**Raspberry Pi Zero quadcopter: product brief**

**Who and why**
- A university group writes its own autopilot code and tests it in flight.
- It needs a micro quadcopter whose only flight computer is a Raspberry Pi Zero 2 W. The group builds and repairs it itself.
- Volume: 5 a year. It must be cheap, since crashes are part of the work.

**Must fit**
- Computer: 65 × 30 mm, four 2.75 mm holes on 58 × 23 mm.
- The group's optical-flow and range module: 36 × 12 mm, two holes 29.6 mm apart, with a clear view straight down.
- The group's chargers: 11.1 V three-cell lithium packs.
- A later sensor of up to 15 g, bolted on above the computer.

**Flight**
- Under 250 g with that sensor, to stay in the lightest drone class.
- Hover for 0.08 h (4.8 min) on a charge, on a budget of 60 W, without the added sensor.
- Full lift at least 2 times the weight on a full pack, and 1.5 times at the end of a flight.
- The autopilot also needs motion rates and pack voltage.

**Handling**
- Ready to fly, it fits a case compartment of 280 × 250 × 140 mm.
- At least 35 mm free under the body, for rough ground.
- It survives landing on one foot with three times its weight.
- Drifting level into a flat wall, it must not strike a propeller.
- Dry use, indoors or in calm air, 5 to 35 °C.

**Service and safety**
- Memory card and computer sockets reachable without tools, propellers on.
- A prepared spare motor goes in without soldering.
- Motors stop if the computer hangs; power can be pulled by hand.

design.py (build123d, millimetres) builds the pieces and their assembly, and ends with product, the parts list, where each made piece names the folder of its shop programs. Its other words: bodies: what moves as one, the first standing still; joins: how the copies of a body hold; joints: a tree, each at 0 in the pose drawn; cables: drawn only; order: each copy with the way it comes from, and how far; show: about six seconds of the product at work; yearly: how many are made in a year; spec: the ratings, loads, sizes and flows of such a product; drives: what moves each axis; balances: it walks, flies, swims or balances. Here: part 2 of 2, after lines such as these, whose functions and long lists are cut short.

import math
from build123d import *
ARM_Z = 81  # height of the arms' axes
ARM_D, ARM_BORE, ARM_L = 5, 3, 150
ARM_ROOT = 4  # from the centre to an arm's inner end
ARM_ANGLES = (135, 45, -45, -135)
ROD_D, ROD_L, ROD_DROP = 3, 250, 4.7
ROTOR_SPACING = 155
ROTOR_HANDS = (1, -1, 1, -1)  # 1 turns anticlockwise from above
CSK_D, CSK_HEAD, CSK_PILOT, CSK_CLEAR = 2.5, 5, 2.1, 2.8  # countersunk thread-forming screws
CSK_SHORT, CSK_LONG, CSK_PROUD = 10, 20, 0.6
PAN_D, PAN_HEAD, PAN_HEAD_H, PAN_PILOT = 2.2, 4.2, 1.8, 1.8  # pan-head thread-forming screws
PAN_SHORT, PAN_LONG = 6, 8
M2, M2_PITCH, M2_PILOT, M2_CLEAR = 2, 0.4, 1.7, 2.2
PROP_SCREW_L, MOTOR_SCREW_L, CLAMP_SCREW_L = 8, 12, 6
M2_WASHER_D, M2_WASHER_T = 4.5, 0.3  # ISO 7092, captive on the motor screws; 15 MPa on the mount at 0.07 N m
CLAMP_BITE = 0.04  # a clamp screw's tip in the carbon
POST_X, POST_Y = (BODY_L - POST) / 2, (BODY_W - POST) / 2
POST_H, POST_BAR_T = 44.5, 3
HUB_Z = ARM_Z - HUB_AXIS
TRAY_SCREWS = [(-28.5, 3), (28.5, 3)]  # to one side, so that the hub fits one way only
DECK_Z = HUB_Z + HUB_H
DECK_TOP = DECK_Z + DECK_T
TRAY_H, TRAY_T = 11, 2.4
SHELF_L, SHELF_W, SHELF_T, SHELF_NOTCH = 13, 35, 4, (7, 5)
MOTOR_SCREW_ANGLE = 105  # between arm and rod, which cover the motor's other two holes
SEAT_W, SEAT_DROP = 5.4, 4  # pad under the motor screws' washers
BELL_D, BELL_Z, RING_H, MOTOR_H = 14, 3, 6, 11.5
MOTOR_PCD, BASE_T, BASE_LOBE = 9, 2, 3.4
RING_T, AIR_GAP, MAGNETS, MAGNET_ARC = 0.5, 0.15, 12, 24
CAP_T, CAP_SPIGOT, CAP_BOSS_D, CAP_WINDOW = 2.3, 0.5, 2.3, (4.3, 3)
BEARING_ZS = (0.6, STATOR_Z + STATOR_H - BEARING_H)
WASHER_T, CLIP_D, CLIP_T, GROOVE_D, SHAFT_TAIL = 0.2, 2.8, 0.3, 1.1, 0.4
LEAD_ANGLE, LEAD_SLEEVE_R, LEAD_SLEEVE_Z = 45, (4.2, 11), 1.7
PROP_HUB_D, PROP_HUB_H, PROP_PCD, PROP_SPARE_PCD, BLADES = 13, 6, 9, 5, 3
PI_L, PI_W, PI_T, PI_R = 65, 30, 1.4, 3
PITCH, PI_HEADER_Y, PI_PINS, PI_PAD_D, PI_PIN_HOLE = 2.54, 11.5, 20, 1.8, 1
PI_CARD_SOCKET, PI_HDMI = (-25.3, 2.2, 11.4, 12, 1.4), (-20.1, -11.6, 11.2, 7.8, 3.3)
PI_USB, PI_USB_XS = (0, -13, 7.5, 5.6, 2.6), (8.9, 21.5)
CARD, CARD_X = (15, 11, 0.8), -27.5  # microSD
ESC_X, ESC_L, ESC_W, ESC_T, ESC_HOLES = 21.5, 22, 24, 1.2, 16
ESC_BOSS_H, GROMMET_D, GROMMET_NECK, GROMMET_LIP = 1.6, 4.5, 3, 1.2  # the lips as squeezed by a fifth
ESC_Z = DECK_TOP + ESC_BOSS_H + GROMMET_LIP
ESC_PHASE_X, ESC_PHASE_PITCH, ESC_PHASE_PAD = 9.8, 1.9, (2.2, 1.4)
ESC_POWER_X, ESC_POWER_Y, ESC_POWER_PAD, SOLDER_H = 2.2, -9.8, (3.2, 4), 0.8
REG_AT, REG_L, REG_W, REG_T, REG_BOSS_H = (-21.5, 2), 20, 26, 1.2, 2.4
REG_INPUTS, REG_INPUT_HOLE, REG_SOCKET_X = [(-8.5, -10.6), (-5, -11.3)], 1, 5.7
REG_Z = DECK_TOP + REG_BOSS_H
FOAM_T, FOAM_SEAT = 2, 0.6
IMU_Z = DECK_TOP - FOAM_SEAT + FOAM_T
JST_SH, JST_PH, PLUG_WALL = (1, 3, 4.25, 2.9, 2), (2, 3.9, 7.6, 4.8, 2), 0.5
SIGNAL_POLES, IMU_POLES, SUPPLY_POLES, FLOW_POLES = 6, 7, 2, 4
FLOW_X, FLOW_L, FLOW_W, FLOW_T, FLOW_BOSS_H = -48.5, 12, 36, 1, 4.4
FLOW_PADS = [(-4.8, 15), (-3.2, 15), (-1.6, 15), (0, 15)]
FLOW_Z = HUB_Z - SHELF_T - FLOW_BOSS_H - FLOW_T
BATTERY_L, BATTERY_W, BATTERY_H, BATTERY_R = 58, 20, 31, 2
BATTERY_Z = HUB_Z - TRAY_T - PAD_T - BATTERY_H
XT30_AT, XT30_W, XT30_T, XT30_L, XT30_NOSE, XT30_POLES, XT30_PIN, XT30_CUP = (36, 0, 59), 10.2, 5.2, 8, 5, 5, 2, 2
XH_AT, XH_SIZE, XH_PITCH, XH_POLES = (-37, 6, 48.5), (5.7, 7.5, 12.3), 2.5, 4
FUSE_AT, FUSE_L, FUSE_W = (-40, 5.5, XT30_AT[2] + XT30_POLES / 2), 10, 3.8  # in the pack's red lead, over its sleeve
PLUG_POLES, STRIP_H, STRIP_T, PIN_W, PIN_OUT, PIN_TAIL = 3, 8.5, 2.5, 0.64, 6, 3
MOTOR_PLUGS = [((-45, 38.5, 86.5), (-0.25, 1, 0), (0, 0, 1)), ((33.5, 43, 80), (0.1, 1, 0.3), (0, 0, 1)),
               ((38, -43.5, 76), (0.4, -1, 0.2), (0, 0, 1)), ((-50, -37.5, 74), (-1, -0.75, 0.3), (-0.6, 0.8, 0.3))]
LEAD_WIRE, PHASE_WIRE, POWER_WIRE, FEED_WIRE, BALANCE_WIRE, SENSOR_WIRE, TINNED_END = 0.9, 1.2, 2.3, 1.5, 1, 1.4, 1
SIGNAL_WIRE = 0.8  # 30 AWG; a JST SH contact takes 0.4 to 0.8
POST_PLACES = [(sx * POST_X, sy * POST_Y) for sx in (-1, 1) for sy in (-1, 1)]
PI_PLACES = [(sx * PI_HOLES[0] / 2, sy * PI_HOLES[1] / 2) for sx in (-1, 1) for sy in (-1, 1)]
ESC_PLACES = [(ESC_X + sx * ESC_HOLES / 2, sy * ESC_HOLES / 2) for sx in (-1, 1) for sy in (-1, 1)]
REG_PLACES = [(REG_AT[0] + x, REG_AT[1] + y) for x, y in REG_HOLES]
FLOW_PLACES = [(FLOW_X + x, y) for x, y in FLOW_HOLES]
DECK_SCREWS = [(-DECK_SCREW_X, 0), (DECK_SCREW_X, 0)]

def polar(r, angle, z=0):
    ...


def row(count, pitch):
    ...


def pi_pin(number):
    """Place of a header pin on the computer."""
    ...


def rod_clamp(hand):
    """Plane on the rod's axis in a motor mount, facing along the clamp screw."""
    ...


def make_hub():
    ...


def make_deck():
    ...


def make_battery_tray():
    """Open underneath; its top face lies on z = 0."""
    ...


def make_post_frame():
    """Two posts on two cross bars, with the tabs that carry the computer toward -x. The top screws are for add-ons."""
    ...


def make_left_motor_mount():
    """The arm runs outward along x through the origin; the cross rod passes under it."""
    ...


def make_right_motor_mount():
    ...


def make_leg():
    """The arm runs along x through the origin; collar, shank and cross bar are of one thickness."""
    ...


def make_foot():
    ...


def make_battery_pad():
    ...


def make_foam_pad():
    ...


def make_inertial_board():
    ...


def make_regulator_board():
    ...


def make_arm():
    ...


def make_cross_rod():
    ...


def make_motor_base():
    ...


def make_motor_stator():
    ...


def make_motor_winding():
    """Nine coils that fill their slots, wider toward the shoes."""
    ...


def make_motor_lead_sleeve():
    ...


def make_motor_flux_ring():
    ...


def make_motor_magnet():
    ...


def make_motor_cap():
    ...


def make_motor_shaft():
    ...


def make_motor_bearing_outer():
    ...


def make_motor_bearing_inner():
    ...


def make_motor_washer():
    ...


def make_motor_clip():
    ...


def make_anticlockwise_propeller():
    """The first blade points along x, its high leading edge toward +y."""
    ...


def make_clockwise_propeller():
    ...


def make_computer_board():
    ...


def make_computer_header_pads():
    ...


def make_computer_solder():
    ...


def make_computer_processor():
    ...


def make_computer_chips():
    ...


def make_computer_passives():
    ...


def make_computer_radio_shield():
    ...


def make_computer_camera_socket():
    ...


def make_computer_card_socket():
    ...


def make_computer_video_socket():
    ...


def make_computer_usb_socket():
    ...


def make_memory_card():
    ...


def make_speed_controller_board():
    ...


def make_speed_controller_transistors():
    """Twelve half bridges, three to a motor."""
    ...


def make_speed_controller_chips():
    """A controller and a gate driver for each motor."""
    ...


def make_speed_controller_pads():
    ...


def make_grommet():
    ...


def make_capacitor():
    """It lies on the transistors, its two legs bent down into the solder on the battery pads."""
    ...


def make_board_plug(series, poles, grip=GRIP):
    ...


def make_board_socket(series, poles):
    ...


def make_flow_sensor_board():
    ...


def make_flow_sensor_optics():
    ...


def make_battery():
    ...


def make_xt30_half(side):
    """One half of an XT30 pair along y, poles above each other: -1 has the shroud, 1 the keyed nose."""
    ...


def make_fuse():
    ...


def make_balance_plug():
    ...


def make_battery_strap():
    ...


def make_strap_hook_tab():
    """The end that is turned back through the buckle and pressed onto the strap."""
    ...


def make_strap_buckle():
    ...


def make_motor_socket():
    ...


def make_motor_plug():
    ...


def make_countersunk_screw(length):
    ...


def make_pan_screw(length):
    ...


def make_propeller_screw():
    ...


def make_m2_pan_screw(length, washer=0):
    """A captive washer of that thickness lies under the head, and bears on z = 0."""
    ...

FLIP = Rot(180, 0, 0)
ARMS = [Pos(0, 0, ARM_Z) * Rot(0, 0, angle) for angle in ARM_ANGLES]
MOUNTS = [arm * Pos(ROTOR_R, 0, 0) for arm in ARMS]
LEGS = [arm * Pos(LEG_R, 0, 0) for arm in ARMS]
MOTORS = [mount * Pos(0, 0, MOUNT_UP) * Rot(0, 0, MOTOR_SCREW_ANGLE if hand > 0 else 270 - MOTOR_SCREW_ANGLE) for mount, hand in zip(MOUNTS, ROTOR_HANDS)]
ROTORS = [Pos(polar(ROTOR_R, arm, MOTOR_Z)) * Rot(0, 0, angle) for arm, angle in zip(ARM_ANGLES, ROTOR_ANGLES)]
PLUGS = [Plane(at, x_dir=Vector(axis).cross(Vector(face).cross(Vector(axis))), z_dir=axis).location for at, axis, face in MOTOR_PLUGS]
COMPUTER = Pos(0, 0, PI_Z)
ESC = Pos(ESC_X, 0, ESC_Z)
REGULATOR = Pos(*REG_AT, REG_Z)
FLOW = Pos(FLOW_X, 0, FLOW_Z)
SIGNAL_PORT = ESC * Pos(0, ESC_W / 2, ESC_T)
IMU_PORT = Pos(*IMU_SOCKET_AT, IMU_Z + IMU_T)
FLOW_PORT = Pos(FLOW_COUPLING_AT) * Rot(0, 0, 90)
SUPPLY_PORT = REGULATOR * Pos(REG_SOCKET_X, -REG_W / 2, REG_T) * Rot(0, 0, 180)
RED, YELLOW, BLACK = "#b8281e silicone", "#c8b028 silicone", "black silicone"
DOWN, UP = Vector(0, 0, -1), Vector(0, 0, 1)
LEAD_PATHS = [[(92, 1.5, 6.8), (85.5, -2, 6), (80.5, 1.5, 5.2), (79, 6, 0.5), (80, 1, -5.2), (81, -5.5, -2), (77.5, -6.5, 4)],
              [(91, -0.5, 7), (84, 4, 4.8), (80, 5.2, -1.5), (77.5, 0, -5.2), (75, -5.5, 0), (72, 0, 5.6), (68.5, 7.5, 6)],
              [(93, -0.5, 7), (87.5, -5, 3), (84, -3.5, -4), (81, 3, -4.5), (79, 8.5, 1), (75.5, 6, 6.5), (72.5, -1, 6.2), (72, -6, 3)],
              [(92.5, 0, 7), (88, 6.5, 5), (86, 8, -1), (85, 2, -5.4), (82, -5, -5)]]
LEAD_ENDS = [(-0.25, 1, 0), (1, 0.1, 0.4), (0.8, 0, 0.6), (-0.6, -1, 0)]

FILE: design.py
# Phase wires from the speed controller to each socket strip
PHASE_PATHS = [[(5, 5, 97.5), (-1, 11, 98.5), (-8, 16.2, 96.5), (-19, 18.2, 91.5), (-32, 19, 88), (-40.5, 22.5, 87), (-43, 29.5, 86.5)],
               [(38, 3.5, 94.5), (43.2, 8, 91.5), (44, 16, 86), (40.5, 24, 80), (35.5, 32, 75.8)],
               [(38, -3.5, 94.5), (43, -8.5, 91), (42.8, -18, 84), (39, -27, 76), (35.5, -34.5, 74.3)],
               [(5, -5, 97.5), (-1, -11, 99), (-6.5, -20, 96), (-11.5, -27.5, 86), (-19, -33, 77), (-30, -34.5, 73), (-40, -33.5, 72)]]
# Battery leads, red and black: from the speed controller to the plug, and from the socket to the pack
POWER_PATHS = [[(25.5, -17, 94.5), (29.5, -24, 91), (37, -31.5, 85), (42.5, -33, 76.5), (42, -28, 68.5), (37.5, -19, 63)],
               [(21, -17, 94.5), (25, -24, 90.5), (33, -29.5, 85.5), (41, -30, 78), (40.5, -27, 66), (37, -19, 58)]]
PACK_PATH = [(33, 16.5), (25.5, 18.5), (13.5, 12), (0, 11.6), (-14, 12), (-28, 14), (-38.5, 11), (-41, 3.5), (-37, -3)]
# The red one goes by way of the fuse: from the socket to it, and from it to the pack
FUSE_PATHS, FUSE_LEAD_Y = [PACK_PATH[:5] + [(-28, 16.5), (-37, 16)], [(-37.5, -4.9)]], -6.5
# Regulator feed along the side, red and black; then its output, with the computer's pin
FEED_PATHS = [[(23, -16.5, 93), (18.5, -20, 90), (-6, -20, 89), (-20.5, -20, 89.5), (-27.5, -18, 95.5), (-29.5, -12.5, 97)],
              [(17.5, -16, 94.5), (8, -18, 92.5), (-5, -17.5, 91.5), (-13, -20.5, 89.5), (-21, -23, 88.5), (-26.5, -21, 93.5), (-27.5, -13.5, 97)]]
SUPPLY_PATHS = [(BLACK, 6, [(-19, -20, 95), (-25.5, -17.5, 94.5), (-24.5, -8, 96.5), (-22, -2, 100.5), (-17.5, 8.5, 98.5)]),
                (RED, 2, [(-20, -19.5, 97.5), (-25, -18, 101), (-23.5, -7, 102), (-23.5, 0, 101), (-24, 9, 98.5)])]
# Flow sensor wires, pole by pole: colour, the sensor's pad and the loop over the shelf to the plug; then the computer's pin and the slack from the socket to it
FLOW_PATHS = [(RED, 2, [(-53, 12, 81), (-56.5, 5, 84.5), (-55, -3.5, 88), (-47.5, -7.5, 92)], 8, [(-19.5, -4.5, 99), (-11.5, -3.5, 100.5), (-9, 2.5, 100), (-14, 11, 99)]),
              (BLACK, 3, [(-49.5, 12.5, 82), (-50, 7, 88), (-46, 0.5, 93)], 10, [(-18, -2.5, 97.5), (-10, -1, 97.5), (-8, 5, 96), (-12, 11, 97)]),
              (RED, 0, [(-55, 11.5, 83), (-56, 5, 88), (-50, 0.5, 91.5)], 4, [(-17.5, -0.5, 96), (-14, 2.5, 96.5), (-14, 7, 97.5), (-19, 11.5, 98.5)]),
              (BLACK, 1, [(-55.5, 12, 81), (-58, 6, 86), (-56, -1, 90), (-48, -2, 94)], 14, [(-17.5, 1.5, 99), (-8, -1.5, 102), (-3, 2.5, 99), (-6, 10, 97)])]
THROTTLE_PINS, THROTTLE_LOOP = (29, 31, 33, 37), 4
# Inertial plug, pole by pole: colour, the computer's pin (SDA, SCL, ground, 3.3 V) and the way; then the loops that bring pack voltage and ground from the throttle plug
INERTIAL_PATHS = [(RED, 3, [(-4.5, 17.2, 93.8), (-11, 14.5, 94), (-17, 12.5, 98.4)]), (RED, 5, [(-4, 17.8, 94.6), (-10, 15, 95.2), (-15.5, 11.5, 99)]),
                  (BLACK, 9, [(-3, 18.2, 95.2), (-8, 14.5, 96), (-11.5, 10.5, 98.5)]), (RED, 17, [(4.5, 17.8, 95), (7.5, 15, 97.5), (4.5, 11.5, 99), (-1, 10.3, 99.5)])]
SENSE_PATHS = [(RED, 0, 6, [(15.5, 17.5, 95), (8, 17.5, 94)]), (BLACK, 1, 4, [(15.5, 20.5, 95.5), (6.5, 21, 94.5)])]


def terminal(place, point, way):
    return (place * Pos(point)).position, (Rot(place.orientation) * Pos(way)).position


def pin_terminal(number):
    return terminal(COMPUTER, (*pi_pin(number), 0), DOWN)


def plug_terminals(place, series, poles):
    return [terminal(place, (x, series[4], series[3] / 2), (0, 1, 0)) for x in row(poles, series[0])]


def wire(d, finish, start, path, end):
    points = [start[0], *map(Vector, path), end[0]]
    ways = [start[1], *[(b - a).normalized() + (c - b).normalized() for a, b, c in zip(points, points[1:], points[2:])], -end[1]]
    return {"d": d, "finish": finish, "through": [["frame", [round(v, 2) for v in p], [round(v, 3) for v in w.normalized()]] for p, w in zip(points, ways)]}


def loom(d, finishes, starts, path, ends):
    """Wires that run side by side along one way."""
    points = [(starts[0][0] + starts[-1][0]) / 2, *map(Vector, path), (ends[0][0] + ends[-1][0]) / 2]
    across, sides = (starts[-1][0] - starts[0][0]).normalized(), []
    for before, after in zip(points, points[2:]):
        way = (after - before).normalized()
        across = (across - way * across.dot(way)).normalized()
        sides.append(across)
    if across.dot(ends[-1][0] - ends[0][0]) < 0:
        ends = ends[::-1]
    return [wire(d, finish, start, [p + side * shift for p, side in zip(points[1:], sides)], end)
            for finish, start, end, shift in zip(finishes, starts, ends, row(len(starts), d))]


def harness():
    cables, poles, pad_top = [], row(PLUG_POLES, PITCH), ESC_T + SOLDER_H
    for arm, motor, plug, leads, end, phases, (sx, sy) in zip(ARMS, MOTORS, PLUGS, LEAD_PATHS, LEAD_ENDS, PHASE_PATHS, [(-1, 1), (1, 1), (1, -1), (-1, -1)]):
        exits = [terminal(motor * Rot(0, 0, LEAD_ANGLE), (LEAD_SLEEVE_R[0], y, LEAD_SLEEVE_Z), (1, 0, 0)) for y in row(3, LEAD_WIRE)]
        mouth = terminal(motor * Rot(0, 0, LEAD_ANGLE), (LEAD_SLEEVE_R[1], 0, LEAD_SLEEVE_Z), (1, 0, 0))[0]
        tails = [(terminal(plug, (0, y, STRIP_H + PITCH + PIN_TAIL), UP)[0], Vector(end)) for y in poles]
        cables += loom(LEAD_WIRE, (RED, BLACK, YELLOW), exits, [mouth, *[(arm * Pos(p)).position for p in leads]], tails)
        pads = [terminal(ESC, (sx * ESC_PHASE_X, sy * y, pad_top), (sx, 0, 0.3)) for y in row(6, ESC_PHASE_PITCH)[3:]]
        cables += loom(PHASE_WIRE, (BLACK,) * 3, pads, phases, [terminal(plug, (0, y, -PIN_TAIL), DOWN) for y in poles])
        for foot, way in ((0, DOWN), (STRIP_H + PITCH, UP)):  # bare ends, soldered along the tails
            cables += [wire(TINNED_END, "tin", terminal(plug, (0, y, foot), way), [], terminal(plug, (0, y, foot + way.Z * PIN_TAIL), -way)) for y in poles]
    for finish, side, power, feed, hole in zip((RED, BLACK), (1, -1), POWER_PATHS, FEED_PATHS, REG_INPUTS):
        pad = terminal(ESC, (side * ESC_POWER_X, ESC_POWER_Y - 1, pad_top), (0.1, -1, 0.1))
        cup, z = XT30_L + XT30_CUP, XT30_AT[2] + side * XT30_POLES / 2
        cables.append(wire(POWER_WIRE, finish, pad, power, (Vector(XT30_AT[0], -cup, z), Vector(0, -1, 0))))
        socket = Vector(XT30_AT[0], cup, z), Vector(0, 1, 0)
        leads = [(socket, PACK_PATH, (Vector(-BATTERY_L / 2, PACK_PATH[-1][1] - 1, z), Vector(-1, 0, 0)))]
        if finish == RED:
            outer, inner = [terminal(Pos(FUSE_AT), (0, way * FUSE_L / 2, 0), (0, way, 0)) for way in (1, -1)]
            leads = [(socket, FUSE_PATHS[0], outer), (inner, FUSE_PATHS[1], (Vector(-BATTERY_L / 2, FUSE_LEAD_Y, z), Vector(-1, 0, 0)))]
        cables += [wire(POWER_WIRE, finish, start, [(x, y, z) for x, y in path], end) for start, path, end in leads]
        cables.append(wire(FEED_WIRE, finish, pad, feed, terminal(REGULATOR, (*hole, REG_T), (0, -0.5, 1))))
    for finish, z in zip((RED, BLACK, BLACK, BLACK), row(XH_POLES, XH_PITCH)):
        cell = Vector(-BATTERY_L / 2, -BATTERY_W / 4, XH_AT[2] + z / 2), Vector(-1, 0, 0)
        cables.append(wire(BALANCE_WIRE, finish, cell, [], terminal(Pos(XH_AT), (0, -XH_SIZE[1] / 2, z), (0, -1, 0))))
    for start, (finish, pin, path) in zip(plug_terminals(SUPPLY_PORT, JST_PH, SUPPLY_POLES), SUPPLY_PATHS):
        cables.append(wire(SENSOR_WIRE, finish, start, path, pin_terminal(pin)))
    throttle, inertial = plug_terminals(SIGNAL_PORT, JST_SH, SIGNAL_POLES), plug_terminals(IMU_PORT, JST_SH, IMU_POLES)
    for start, pin in zip(throttle[len(SENSE_PATHS):], THROTTLE_PINS):
        (x, y, z), end = start[0], pin_terminal(pin)
        middle = (x + end[0].X) / 2
        loop = [(middle + THROTTLE_LOOP, y + 7, z + 0.5), (middle, y + 7 + THROTTLE_LOOP, z + 2), (middle - THROTTLE_LOOP, y + 7, z + 3)]
        cables.append(wire(SIGNAL_WIRE, BLACK, start, [*loop, (end[0].X, y, z + 3.5)], end))
    for start, (finish, pin, path) in zip(inertial, INERTIAL_PATHS):
        cables.append(wire(SIGNAL_WIRE, finish, start, path, pin_terminal(pin)))
    for finish, source, pole, path in SENSE_PATHS:
        cables.append(wire(SIGNAL_WIRE, finish, throttle[source], path, inertial[pole]))
    for (end, way), (finish, pad, loop, pin, slack) in zip(plug_terminals(FLOW_PORT, JST_PH, FLOW_POLES), FLOW_PATHS):
        x, y = FLOW_PADS[pad]
        cables.append(wire(SENSOR_WIRE, finish, terminal(FLOW, (x, y, FLOW_T), UP), [(FLOW_X + x, y, HUB_Z - SHELF_T / 2), *loop], (end, way)))
        cables.append(wire(SENSOR_WIRE, finish, (end - way * (JST_PH[2] + JST_PH[4]), -way), slack, pin_terminal(pin)))
    return cables


if __name__ == "__main__":
    arm, rod, leg, foot, post_frame = make_arm(), make_cross_rod(), make_leg(), make_foot(), make_post_frame()
    left_mount, right_mount = make_left_motor_mount(), make_right_motor_mount()
    anticlockwise, clockwise = make_anticlockwise_propeller(), make_clockwise_propeller()
    base, stator, winding, sleeve = make_motor_base(), make_motor_stator(), make_motor_winding(), make_motor_lead_sleeve()
    ring, magnet, cap, shaft = make_motor_flux_ring(), make_motor_magnet(), make_motor_cap(), make_motor_shaft()
    outer, inner, washer, clip = make_motor_bearing_outer(), make_motor_bearing_inner(), make_motor_washer(), make_motor_clip()
    socket, plug = make_motor_socket(), make_motor_plug()
    short_csk, long_csk = make_countersunk_screw(CSK_SHORT), make_countersunk_screw(CSK_LONG)
    short_pan, long_pan = make_pan_screw(PAN_SHORT), make_pan_screw(PAN_LONG)
    prop_screw, motor_screw, clamp_screw = make_propeller_screw(), make_m2_pan_screw(MOTOR_SCREW_L, M2_WASHER_T), make_m2_pan_screw(CLAMP_SCREW_L)
    usb, grommet = make_computer_usb_socket(), make_grommet()
    prop_heads = [Pos(x, 0, MOTOR_H + PROP_HUB_H) for x in row(2, PROP_PCD)]
    assembly = Compound(children=[
        Pos(0, 0, HUB_Z) * make_hub(),  # Hub-1
        Pos(0, 0, DECK_Z) * make_deck(),  # Deck-1
        Pos(0, 0, HUB_Z) * make_battery_tray(),  # Battery tray-1
        *[Rot(0, 0, turn) * Pos(POST_X, 0, HUB_Z) * post_frame for turn in (0, 180)],  # Post frame
        *[Pos(x, y, DECK_TOP) * short_csk for x, y in DECK_SCREWS],  # Deck screw
        *[Pos(x, y, HUB_Z - TRAY_T) * FLIP * short_csk for x, y in TRAY_SCREWS],  # Tray screw
        *[Pos(x, y, HUB_Z - TRAY_H - CSK_PROUD) * FLIP * long_csk for x, y in POST_PLACES],  # Post foot screw
        *[Pos(x, y, HUB_Z + POST_H + CSK_PROUD) * short_csk for x, y in POST_PLACES],  # Post top screw
        *[at * Pos(ARM_ROOT, 0, 0) * arm for at in ARMS],  # Arm
        *[Pos(0, y, ARM_Z - ROD_DROP) * rod for y in (ROTOR_SPACING / 2, -ROTOR_SPACING / 2)],  # Cross rod
        *[at * left_mount for at in MOUNTS[0::2]],  # Left motor mount
        *[at * right_mount for at in MOUNTS[1::2]],  # Right motor mount
        *[at * rod_clamp(hand).offset(ROD_D / 2 - CLAMP_BITE + CLAMP_SCREW_L).location * clamp_screw for at, hand in zip(MOUNTS, ROTOR_HANDS)],  # Rod screw
        *[at * leg for at in LEGS],  # Leg
        *[at * Pos(0, 0, ARM_D / 2 - CLAMP_BITE + CLAMP_SCREW_L) * clamp_screw for at in LEGS],  # Leg screw
        *[at * Pos(0, 0, -ARM_Z) * foot for at in LEGS],  # Foot
        *[at * base for at in MOTORS],  # Motor base
        *[at * stator for at in MOTORS],  # Motor stator
        *[at * winding for at in MOTORS],  # Motor winding
        *[at * sleeve for at in MOTORS],  # Motor lead sleeve
        *[at * Pos(0, 0, z) * outer for at in MOTORS for z in BEARING_ZS],  # Motor bearing outer ring
        *[at * Pos(0, 0, z) * inner for at in ROTORS for z in BEARING_ZS],  # Motor bearing inner ring
        *[at * ring for at in ROTORS],  # Motor flux ring
        *[at * Rot(0, 0, k * 360 / MAGNETS) * magnet for at in ROTORS for k in range(MAGNETS)],  # Motor magnet
        *[at * cap for at in ROTORS],  # Motor cap
        *[at * shaft for at in ROTORS],  # Motor shaft
        *[at * Pos(0, 0, BEARING_ZS[0] - WASHER_T) * washer for at in ROTORS],  # Motor washer
        *[at * Pos(0, 0, BEARING_ZS[0] - WASHER_T - CLIP_T) * clip for at in ROTORS],  # Motor clip
        *[at * Pos(polar(r, hand * MOTOR_SCREW_ANGLE, -SEAT_DROP)) * FLIP * motor_screw for at, hand in zip(MOUNTS, ROTOR_HANDS) for r in row(2, MOTOR_PCD)],  # Motor screw
        *[at * Pos(0, 0, MOTOR_H) * anticlockwise for at in ROTORS[0::2]],  # Anticlockwise propeller
        *[at * Pos(0, 0, MOTOR_H) * clockwise for at in ROTORS[1::2]],  # Clockwise propeller
        *[ROTORS[k] * head * prop_screw for k in (0, 2, 3) for head in prop_heads],  # Propeller screw
        *[ROTORS[1] * head * prop_screw for head in prop_heads],  # Black propeller screw
        *[at * socket for at in PLUGS],  # Motor socket
        *[at * plug for at in PLUGS],  # Motor plug
        COMPUTER * make_computer_board(),  # Computer board-1
        COMPUTER * make_computer_header_pads(),  # Computer header pads-1
        COMPUTER * make_computer_solder(),  # Computer solder joints-1
        COMPUTER * make_computer_processor(),  # Computer processor-1
        COMPUTER * make_computer_chips(),  # Computer chips-1
        COMPUTER * make_computer_passives(),  # Computer passives-1
        COMPUTER * make_computer_radio_shield(),  # Computer radio shield-1
        COMPUTER * make_computer_camera_socket(),  # Computer camera socket-1
        COMPUTER * make_computer_card_socket(),  # Computer card socket-1
        COMPUTER * make_computer_video_socket(),  # Computer video socket-1
        *[COMPUTER * Pos(x, 0, 0) * usb for x in PI_USB_XS],  # Computer USB socket
        COMPUTER * Pos(CARD_X, PI_CARD_SOCKET[1], PI_T + PI_CARD_SOCKET[4] / 2) * make_memory_card(),  # Memory card-1
        *[COMPUTER * Pos(x, y, PI_T) * short_pan for x, y in PI_PLACES],  # Computer screw
        ESC * make_speed_controller_board(),  # Speed controller board-1
        ESC * make_speed_controller_transistors(),  # Speed controller transistors-1
        ESC * make_speed_controller_chips(),  # Speed controller chips-1
        ESC * make_speed_controller_pads(),  # Speed controller pads-1
        SIGNAL_PORT * make_board_socket(JST_SH, SIGNAL_POLES),  # Speed controller socket-1
        SIGNAL_PORT * make_board_plug(JST_SH, SIGNAL_POLES),  # Throttle plug-1
        ESC * make_capacitor(),  # Capacitor-1
        *[Pos(x, y, ESC_Z - GROMMET_LIP) * grommet for x, y in ESC_PLACES],  # Grommet
        *[Pos(x, y, ESC_Z + ESC_T + GROMMET_LIP) * long_pan for x, y in ESC_PLACES],  # Speed controller screw
        REGULATOR * make_regulator_board(),  # Regulator board-1
        SUPPLY_PORT * make_board_socket(JST_PH, SUPPLY_POLES),  # Supply socket-1
        SUPPLY_PORT * make_board_plug(JST_PH, SUPPLY_POLES),  # Supply plug-1
        *[Pos(x, y, REG_Z + REG_T) * short_pan for x, y in REG_PLACES],  # Regulator screw
        Pos(0, 0, IMU_Z - FOAM_T) * make_foam_pad(),  # Foam pad-1
        Pos(0, 0, IMU_Z) * make_inertial_board(),  # Inertial board-1
        IMU_PORT * make_board_socket(JST_SH, IMU_POLES),  # Inertial socket-1
        IMU_PORT * make_board_plug(JST_SH, IMU_POLES),  # Inertial plug-1
        FLOW * make_flow_sensor_board(),  # Flow sensor board-1
        FLOW * make_flow_sensor_optics(),  # Flow sensor optics-1
        *[Pos(x, y, FLOW_Z) * FLIP * long_pan for x, y in FLOW_PLACES],  # Flow sensor screw
        FLOW_PORT * make_board_socket(JST_PH, FLOW_POLES),  # Flow lead socket-1
        FLOW_PORT * make_board_plug(JST_PH, FLOW_POLES),  # Flow lead plug-1
        Pos(0, 0, BATTERY_Z + BATTERY_H) * make_battery_pad(),  # Battery pad-1
        Pos(0, 0, BATTERY_Z) * make_battery(),  # Battery-1
        Pos(FUSE_AT) * make_fuse(),  # Fuse-1
        Pos(XT30_AT) * make_xt30_half(1),  # Battery socket-1
        Pos(XT30_AT) * make_xt30_half(-1),  # Battery plug-1
        Pos(XH_AT) * make_balance_plug(),  # Balance plug-1
        make_battery_strap(),  # Battery strap-1
        make_strap_hook_tab(),  # Strap hook tab-1
        make_strap_buckle(),  # Strap buckle-1
    ])

GREEN = "#1f3b31 plastic"
MOTOR = "brushless outrunner motor 1104, 4000 KV, shaft 1.5"
COMPUTER_NAME = "Raspberry Pi Zero 2 W computer module, 5 V 2 W"
ESC_NAME = "4-in-1 brushless speed controller module, 4 x 12 A, 7 to 17 V, DShot, holes 16 x 16"
FLOW_NAME = "optical-flow and laser range sensor module 36 x 12, 5 V, serial"
STRAP_NAME = "hook-and-loop battery strap 20 x 200 with buckle"
ROTOR_PIECES = ("Motor flux ring", "Motor cap", "Motor shaft", "Motor washer", "Motor clip")
STATOR_PIECES = ("Motor base", "Motor stator", "Motor winding", "Motor lead sleeve")
COMPUTER_PIECES = ("board", "header pads", "solder joints", "processor", "chips", "passives", "radio shield", "camera socket", "card socket", "video socket")
PROPELLERS = ("Anticlockwise propeller-1", "Clockwise propeller-1", "Anticlockwise propeller-2", "Clockwise propeller-2")
PROP_SCREWS = [("Propeller screw-1", "Propeller screw-2"), ("Black propeller screw-1", "Black propeller screw-2"),
               ("Propeller screw-3", "Propeller screw-4"), ("Propeller screw-5", "Propeller screw-6")]
MOUNT_NAMES = ("Left motor mount-1", "Right motor mount-1", "Left motor mount-2", "Right motor mount-2")
# A propeller lifts 50 g at the hover speed and takes 3.7 mN m for it. Full throttle on a charged pack turns it at 33500 rpm, with 9.5 mN m and 2.5 times
# that lift; at the landing voltage 1.7 times is left. The top speed is the lightly loaded motor's.
HOVER_RPM, TOP_RPM = 21000, 40000
RATED_TORQUE, PEAK_TORQUE = 0.004, 0.0095


def copies(piece, count, first=1):
    return [f"{piece}-{first + k}" for k in range(count)]


def printed(folder, material="PETG"):
    return {"folder": folder, "material": material, "finish": GREEN}


def bought(name, material, finish, grams, **more):
    return {"bought": name, "material": material, "finish": finish, "grams": grams, **more}


def shank(length, pitch=M2_PITCH, d=M2):
    return [{"male": True, "d": d, "pitch": pitch, "from": [0, 0, 0], "to": [0, 0, -length]}]


def m2_holes(circle, count, start, end):
    return [{"male": False, "d": M2, "pitch": M2_PITCH, "from": [*polar(circle / 2, k * 360 / count, start)], "to": [*polar(circle / 2, k * 360 / count, end)]} for k in range(count)]


def rotor_parts(k):
    return [*[f"{piece}-{k + 1}" for piece in ROTOR_PIECES], *copies("Motor magnet", MAGNETS, k * MAGNETS + 1), *copies("Motor bearing inner ring", 2, 2 * k + 1)]


def motor_parts(k):
    return [*[f"{piece}-{k + 1}" for piece in STATOR_PIECES], *copies("Motor bearing outer ring", 2, 2 * k + 1), *rotor_parts(k)]


def put(pieces, way, travel):
    return {"put": [*pieces], "from": [round(v, 4) for v in Vector(way)], "travel": travel}


def assembly_order():
    out = [polar(1, angle) for angle in ARM_ANGLES]
    # The frame is bonded with slow epoxy on a flat jig. Its pins hold the hub by the tray screws' holes and each mount by its motor screws' holes, level and
    # on the rotor square, while the rods are fed through; its forks hold the legs plumb. The arms stop on their sockets' floors.
    steps = [{"put": ["Hub-1"]}]
    for k in range(4):
        steps += [put([f"Arm-{k + 1}"], out[k], 30), put([MOUNT_NAMES[k]], out[k], 60)]
    steps.append(put(copies("Cross rod", 2), (1, 0, 0), ROD_L))
    for k in range(4):
        steps += [put([f"Rod screw-{k + 1}"], (0, -math.copysign(1, out[k].Y), 0), 10),
                  {"group": f"leg {k + 1}", "steps": [{"put": [f"Leg-{k + 1}"]}, put([f"Foot-{k + 1}"], DOWN, 15)]}, put([f"@leg {k + 1}"], out[k], 20)]
    steps += [
        put(copies("Leg screw", 4), UP, 10),
        put(["Battery tray-1"], DOWN, 20),
        put(copies("Tray screw", 2), DOWN, 25),
        put(["Deck-1"], UP, 15),
        put(copies("Deck screw", 2), UP, 15),
        {"group": "speed controller", "steps": [
            {"put": [f"Speed controller {part}-1" for part in ("board", "transistors", "chips", "pads", "socket")]},
            put(copies("Grommet", 4), UP, 8), put(["Capacitor-1"], UP, 10)]},
        put(["@speed controller"], UP, 15),
        put(copies("Speed controller screw", 4), UP, 15),
        {"group": "regulator", "steps": [{"put": ["Regulator board-1"]}, put(["Supply socket-1"], UP, 8)]},
        put(["@regulator"], UP, 15),
        put(copies("Regulator screw", 2), UP, 12),
        put(["Foam pad-1"], UP, 15),
        {"group": "inertial sensor", "steps": [{"put": ["Inertial board-1"]}, put(["Inertial socket-1"], UP, 8)]},
        put(["@inertial sensor"], UP, 15),
        put(copies("Post frame", 2), UP, 30),
        put(copies("Post foot screw", 4), DOWN, 25),
        put(copies("Post top screw", 4), UP, 15),
        put(["Flow sensor board-1", "Flow sensor optics-1"], DOWN, 15),
        put(copies("Flow sensor screw", 2), DOWN, 12),
        put([*[f"Computer {part}-1" for part in COMPUTER_PIECES], *copies("Computer USB socket", 2)], UP, 25),
        put(copies("Computer screw", 4), UP, 12),
        # The computer comes with its leads soldered in. They are plugged in from the sides once it is fast, and pulled before it is lifted.
        put(["Throttle plug-1"], (0, 1, 0), 5),
        put(["Inertial plug-1"], (0, 1, 0), 5),
        put(["Supply plug-1"], (0, -1, 0), 8),
        # The flow sensor's pair is joined outside the post frame and pushed back through its window.
        {"group": "flow coupling", "steps": [{"put": ["Flow lead socket-1"]}, put(["Flow lead plug-1"], (-1, 0, 0), 8)]},
        {"put": ["@flow coupling"], "path": [[-2, 0, -1], [-14, 0, 0]]},
        put(["Memory card-1"], (-1, 0, 0), 20),
    ]
    for k in range(4):
        steps += [put(motor_parts(k), UP, 15), put(copies("Motor screw", 2, 2 * k + 1), DOWN, 15),
                  put([f"Motor socket-{k + 1}"], UP if k < 2 else DOWN, 10),
                  put([f"Motor plug-{k + 1}"], Vector(MOTOR_PLUGS[k][1]).normalized(), 8),
                  put([PROPELLERS[k]], UP, 10), put(PROP_SCREWS[k], UP, 12)]
    # Plugs, sockets and fuse come soldered to their leads, and the buckle sewn to its strap; each is put on its own here
    return steps + [
        put(["Battery plug-1"], DOWN, 15),
        put(["Battery pad-1"], DOWN, 15),
        put(["Battery-1"], DOWN, 15),
        put(["Fuse-1"], (-1, 0, 0), 10),
        put(["Balance plug-1"], DOWN, 15),
        put(["Strap buckle-1"], (0, -1, 0), 10),
        {"put": ["Battery strap-1", "Strap hook tab-1"], "in_place": "threaded"},
        put(["Battery socket-1"], (0, 1, 0), 10),
    ]


def rotor_turns(*turns):
    return {f"rotor {k + 1}": 360 * n * hand for k, (n, hand) in enumerate(zip(turns, ROTOR_HANDS))}


product = {
    "name": "Raspberry Pi Zero quadcopter drone",
    "yearly": 5,
    "pieces": {
        "Hub": printed("hub"),
        "Deck": printed("deck"),
        "Battery tray": printed("battery_tray"),
        "Post frame": printed("post_frame"),
        # The motors run 45 K warm in a hover, which would soften PETG.
        "Left motor mount": printed("left_motor_mount", "ASA"),
        "Right motor mount": printed("right_motor_mount", "ASA"),
        "Leg": printed("leg"),
        "Foot": {"folder": "foot", "material": "TPU", "finish": "#c9a93c plastic"},
        "Battery pad": {"folder": "battery_pad", "material": "rubber EPDM", "finish": "black rubber"},
        "Foam pad": {"folder": "foam_pad", "material": "foam", "finish": "dark grey foam"},
        "Regulator board": {"folder": "regulator_board", "material": "FR4", "finish": "green plastic"},
        "Inertial board": {"folder": "inertial_board", "material": "FR4", "finish": "blue plastic"},
        "Arm": bought("pultruded carbon tube 5 x 3, cut to 150", "carbon fibre composite", "#26262a plastic", 2.9),
        "Cross rod": bought("pultruded carbon rod 3, cut to 250", "carbon fibre composite", "#26262a plastic", 2.7),
        "Motor base": bought(MOTOR, "aluminium 7075", "aluminium", 0.5, threads=m2_holes(MOTOR_PCD, 4, 0, BASE_T)),
        "Motor stator": bought(MOTOR, "electrical steel", "#4f7a4a paint", 1.2),
        "Motor winding": bought(MOTOR, "copper", "copper", 0.9),
        "Motor lead sleeve": bought(MOTOR, "polyolefin", "#c8442e plastic", 0.02),
        "Motor bearing outer ring": bought(MOTOR, "stainless steel", "steel", 0.09),
        "Motor bearing inner ring": bought(MOTOR, "stainless steel", "steel", 0.04),
        "Motor flux ring": bought(MOTOR, "steel", "#c4c6c8 paint", 1),
        "Motor magnet": bought(MOTOR, "neodymium", "nickel", 0.065),
        "Motor cap": bought(MOTOR, "aluminium 7075", "aluminium", 0.7, threads=m2_holes(PROP_PCD, 2, MOTOR_H, MOTOR_H - CAP_T)),
        "Motor shaft": bought(MOTOR, "hardened steel", "steel", 0.22),
        "Motor washer": bought(MOTOR, "brass", "brass", 0.004),
        "Motor clip": bought(MOTOR, "spring steel", "steel", 0.01),
        "Anticlockwise propeller": bought("three-blade propeller 58 mm (2.3 inch), anticlockwise, bore 1.5", "PC", "white plastic", 1.3),
        "Clockwise propeller": bought("three-blade propeller 58 mm (2.3 inch), clockwise, bore 1.5", "PC", "white plastic", 1.3),
        "Motor screw": bought("pan head screw M2x12, cross recess, captive washer, nylon patch", "steel", "blackened steel", 0.35, threads=shank(MOTOR_SCREW_L - M2_WASHER_T)),
        "Propeller screw": bought("button head socket screw M2x8, nylon patch", "steel", "steel", 0.23, threads=shank(PROP_SCREW_L)),
        "Black propeller screw": bought("button head socket screw M2x8, black, nylon patch", "steel", "blackened steel", 0.23, threads=shank(PROP_SCREW_L)),
        # The clamp screws form their own thread, and are run down only until they touch: they hold leg and rod while the epoxy sets.
        **{name: bought("thread-forming pan head screw M2x6, cross recess, flat tip", "steel", "blackened steel", 0.2, threads=shank(CLAMP_SCREW_L, -M2_PITCH)) for name in ("Leg screw", "Rod screw")},
        **{name: {"bought": f"WOOD {CSK_D}x{CSK_SHORT}"} for name in ("Deck screw", "Tray screw", "Post top screw")},
        "Post foot screw": {"bought": f"WOOD {CSK_D}x{CSK_LONG}"},
        **{name: {"bought": f"TAPPING {PAN_D}x{PAN_SHORT}"} for name in ("Computer screw", "Regulator screw")},
        **{name: {"bought": f"TAPPING {PAN_D}x{PAN_LONG}"} for name in ("Speed controller screw", "Flow sensor screw")},
        "Motor socket": bought("three-pole cable socket with solder tails, Samtec SSQ-103, 2.54 pitch, 6.3 A", "PBT", "black plastic", 0.22),
        "Motor plug": bought("three-pole cable plug with solder tails, Samtec TSW-103, 2.54 pitch, 6.3 A in its SSQ socket", "PBT", "black plastic", 0.18),
        "Computer board": bought(COMPUTER_NAME, "FR4", "#2f7a48 plastic", 6.2),

        "Computer header pads": bought(COMPUTER_NAME, "copper", "gold", 0.1),
        "Computer solder joints": bought(COMPUTER_NAME, "tin", "tin", 0.05),
        "Computer processor": bought(COMPUTER_NAME, "epoxy", "#303236 plastic", 0.6),
        "Computer chips": bought(COMPUTER_NAME, "epoxy", "#303236 plastic", 0.3),
        "Computer passives": bought(COMPUTER_NAME, "ceramic", "#b8a582 plastic", 0.1),
        "Computer radio shield": bought(COMPUTER_NAME, "nickel silver", "nickel", 0.6),
        "Computer camera socket": bought(COMPUTER_NAME, "LCP", "#d8d2c0 plastic", 0.15),
        "Computer card socket": bought(COMPUTER_NAME, "stainless steel", "stainless steel", 0.4),
        "Computer video socket": bought(COMPUTER_NAME, "nickel-plated steel", "nickel", 0.8),
        "Computer USB socket": bought(COMPUTER_NAME, "stainless steel", "stainless steel", 0.3),
        "Memory card": bought("microSD memory card 32 GB", "epoxy", "#262628 plastic", 0.25),
        "Speed controller board": bought(ESC_NAME, "FR4", "black plastic", 2.2),
        "Speed controller transistors": bought(ESC_NAME, "epoxy", "#303236 plastic", 0.4),
        "Speed controller chips": bought(ESC_NAME, "epoxy", "#303236 plastic", 0.2),
        "Speed controller pads": bought(ESC_NAME, "tin", "tin", 0.4),
        "Speed controller socket": bought(ESC_NAME, "PA46", "#e6e0cc plastic", 0.1),
        "Throttle plug": bought("JST SH plug, 6 poles, 1 A", "PBT", "white plastic", 0.06),
        "Capacitor": bought("low-ESR electrolytic capacitor 220 uF 25 V, 6.3 x 11", "aluminium", "#1c2440 plastic", 0.5),
        "Grommet": bought("silicone damping grommet M2, for a 3 mm hole", "silicone", "red silicone", 0.05),
        "Supply socket": bought("JST PH socket S2B-PH-K, 2 poles, 2 A", "PA66", "#e6e0cc plastic", 0.15),
        "Supply plug": bought("JST PH plug PHR-2, 2 poles, 2 A", "PA66", "white plastic", 0.1),
        "Inertial socket": bought("JST SH socket SM07B-SRSS-TB, 7 poles, 1 A", "PA46", "#e6e0cc plastic", 0.12),
        "Inertial plug": bought("JST SH plug, 7 poles, 1 A", "PBT", "white plastic", 0.07),
        "Flow sensor board": bought(FLOW_NAME, "FR4", "#1d4f86 plastic", 1.4),
        "Flow sensor optics": bought(FLOW_NAME, "epoxy", "black plastic", 0.5),
        "Flow lead socket": bought("PH 2.0 wire-to-wire cable socket, 4 poles, 2 A", "PA66", "black plastic", 0.3),
        "Flow lead plug": bought("PH 2.0 cable plug, 4 poles, 2 A", "PA66", "black plastic", 0.2),
        "Battery": bought("lithium polymer battery pack 3S, 11.1 V, 0.65 Ah, 75 C, with balance lead", "lithium polymer", "aluminium", 58),
        "Battery socket": bought("XT30 female connector, 15 A, 30 A peak", "PA66", "#d9a821 plastic", 0.9),
        "Battery plug": bought("XT30 male connector, 15 A, 30 A peak", "PA66", "#d9a821 plastic", 0.8),
        "Balance plug": bought("JST XH plug, 4 poles, 3 A", "PA66", "white plastic", 0.4),
        "Fuse": bought("fuse 25 A, 32 V DC, breaks 300 A, 10 x 3.1 x 3.1, solder ends, in shrink sleeve", "ceramic", "#c8442e plastic", 0.4),
        "Battery strap": bought(STRAP_NAME, "fabric", "#2a66b0 fabric", 1.8),
        "Strap hook tab": bought(STRAP_NAME, "fabric", "black fabric", 0.4),
        "Strap buckle": bought(STRAP_NAME, "acetal", "black plastic", 0.5),
    },
    "bodies": {"frame": ["Hub-1"], **{f"rotor {k + 1}": [*rotor_parts(k), PROPELLERS[k], *PROP_SCREWS[k]] for k in range(4)}},
    "joins": [
        *[[f"Arm-{k + 1}", piece, "glue"] for k in range(4) for piece in ("Hub-1", MOUNT_NAMES[k], f"Leg-{k + 1}")],
        *[[f"Cross rod-{k // 2 + 1}", MOUNT_NAMES[k], "glue"] for k in range(4)],
        *[[f"Foot-{k + 1}", f"Leg-{k + 1}", "glue"] for k in range(4)],
        ["Battery pad-1", "Battery tray-1", "glue"], ["Foam pad-1", "Deck-1", "glue"], ["Inertial board-1", "Foam pad-1", "glue"],
        ["Inertial socket-1", "Inertial board-1", "solder"], ["Supply socket-1", "Regulator board-1", "solder"], ["Capacitor-1", "Speed controller pads-1", "solder"],
        # Plugs and card pull out by hand, held by their sprung contacts
        *[[f"Motor plug-{k + 1}", f"Motor socket-{k + 1}", "press"] for k in range(4)],
        ["Inertial plug-1", "Inertial socket-1", "press"], ["Supply plug-1", "Supply socket-1", "press"], ["Throttle plug-1", "Speed controller socket-1", "press"],
        ["Flow lead plug-1", "Flow lead socket-1", "press"], ["Battery socket-1", "Battery plug-1", "press"], ["Memory card-1", "Computer card socket-1", "press"],
        # The strap is drawn tight through its buckle and held by hook and loop
        ["Battery strap-1", "Battery-1", "tie"], ["Battery strap-1", "Hub-1", "tie"],
    ],
    "joints": [{"name": f"rotor {k + 1}", "type": "hinge", "on": "frame", "moves": f"rotor {k + 1}", "at": [*ROTORS[k].position], "axis": [0, 0, 1]} for k in range(4)],
    "drives": [{"joint": f"rotor {k + 1}", "by": [f"Motor stator-{k + 1}", f"Motor flux ring-{k + 1}"], "rated": RATED_TORQUE, "peak": PEAK_TORQUE, "speed": 6 * TOP_RPM, "brake": False} for k in range(4)],
    "balances": True,  # it flies; at rest it stands on its four feet
    # Battery rail: 3S pack, 11.1 V (12.6 V full), 5.4 A in a hover and 17.5 A at full throttle, through the XT30 pair and 18 AWG leads to the speed controller's pads.
    #   Motors 1 to 4: one 12 A channel each, by three 26 AWG phase wires, a 6.3 A pin header and the motor's own leads. No brakes or encoders.
    #   A motor (2.39 mN m/A, 0.63 ohm) takes 1.8 A in a hover and 4.3 A at full throttle on a charged pack: 1.5 and 3.5 A rms in each wire and pin.
    # 5.1 V rail: regulator board, 2 A, fed from the same pads by two 26 AWG wires; JST PH plug to the computer's pins 2 and 6, which draws 0.6 A.
    #   Flow sensor, 40 mA: pins 4 and 14, serial data on pins 8 and 10, through a PH pair in its lead.
    # 3.3 V rail: the computer's pin 17, 5 mA, to the inertial board by a JST SH plug, with ground on pin 9 and I2C on pins 3 and 5.
    # Throttle: DShot150 from pins 29, 31, 33 and 37 by a JST SH plug to the speed controller; its ground pole is their return, by way of the inertial plug.
    # Pack voltage: the throttle plug's battery pole goes to the inertial plug, where a divider and a 12-bit converter put it on the I2C bus.
    #   The autopilot warns over the wireless link at 10.5 V, lands at 9.9 V (3.3 V a cell), and then halts the computer and asks for the pack to be unplugged.
    # Stop: the speed controller cuts all motors when throttle frames cease; the XT30 pair is the hard disconnect.
    # Protection: a 25 A fuse in the pack's red lead blows on a short; nothing else cuts the battery rail in the air. The regulator has a 2 A fuse, and runs down to 6.1 V, too little to hover on.
    "cables": harness(),
    "order": assembly_order(),
    "show": [{"move": rotor_turns(1, 1, 1, 1), "seconds": 1.5},  # armed, idling
             {"move": rotor_turns(5, 5, 5, 5), "seconds": 2, "steady": True},  # climb
             {"move": rotor_turns(9, 7, 9, 7), "seconds": 1.5, "steady": True},  # yaw: one diagonal runs faster
             {"move": rotor_turns(10, 8, 10, 8), "seconds": 1}],
    "spec": {"grams": 200, "volts": 11.1, "watts": 60, "run_hours": 0.08, "rpm": HOVER_RPM},
}
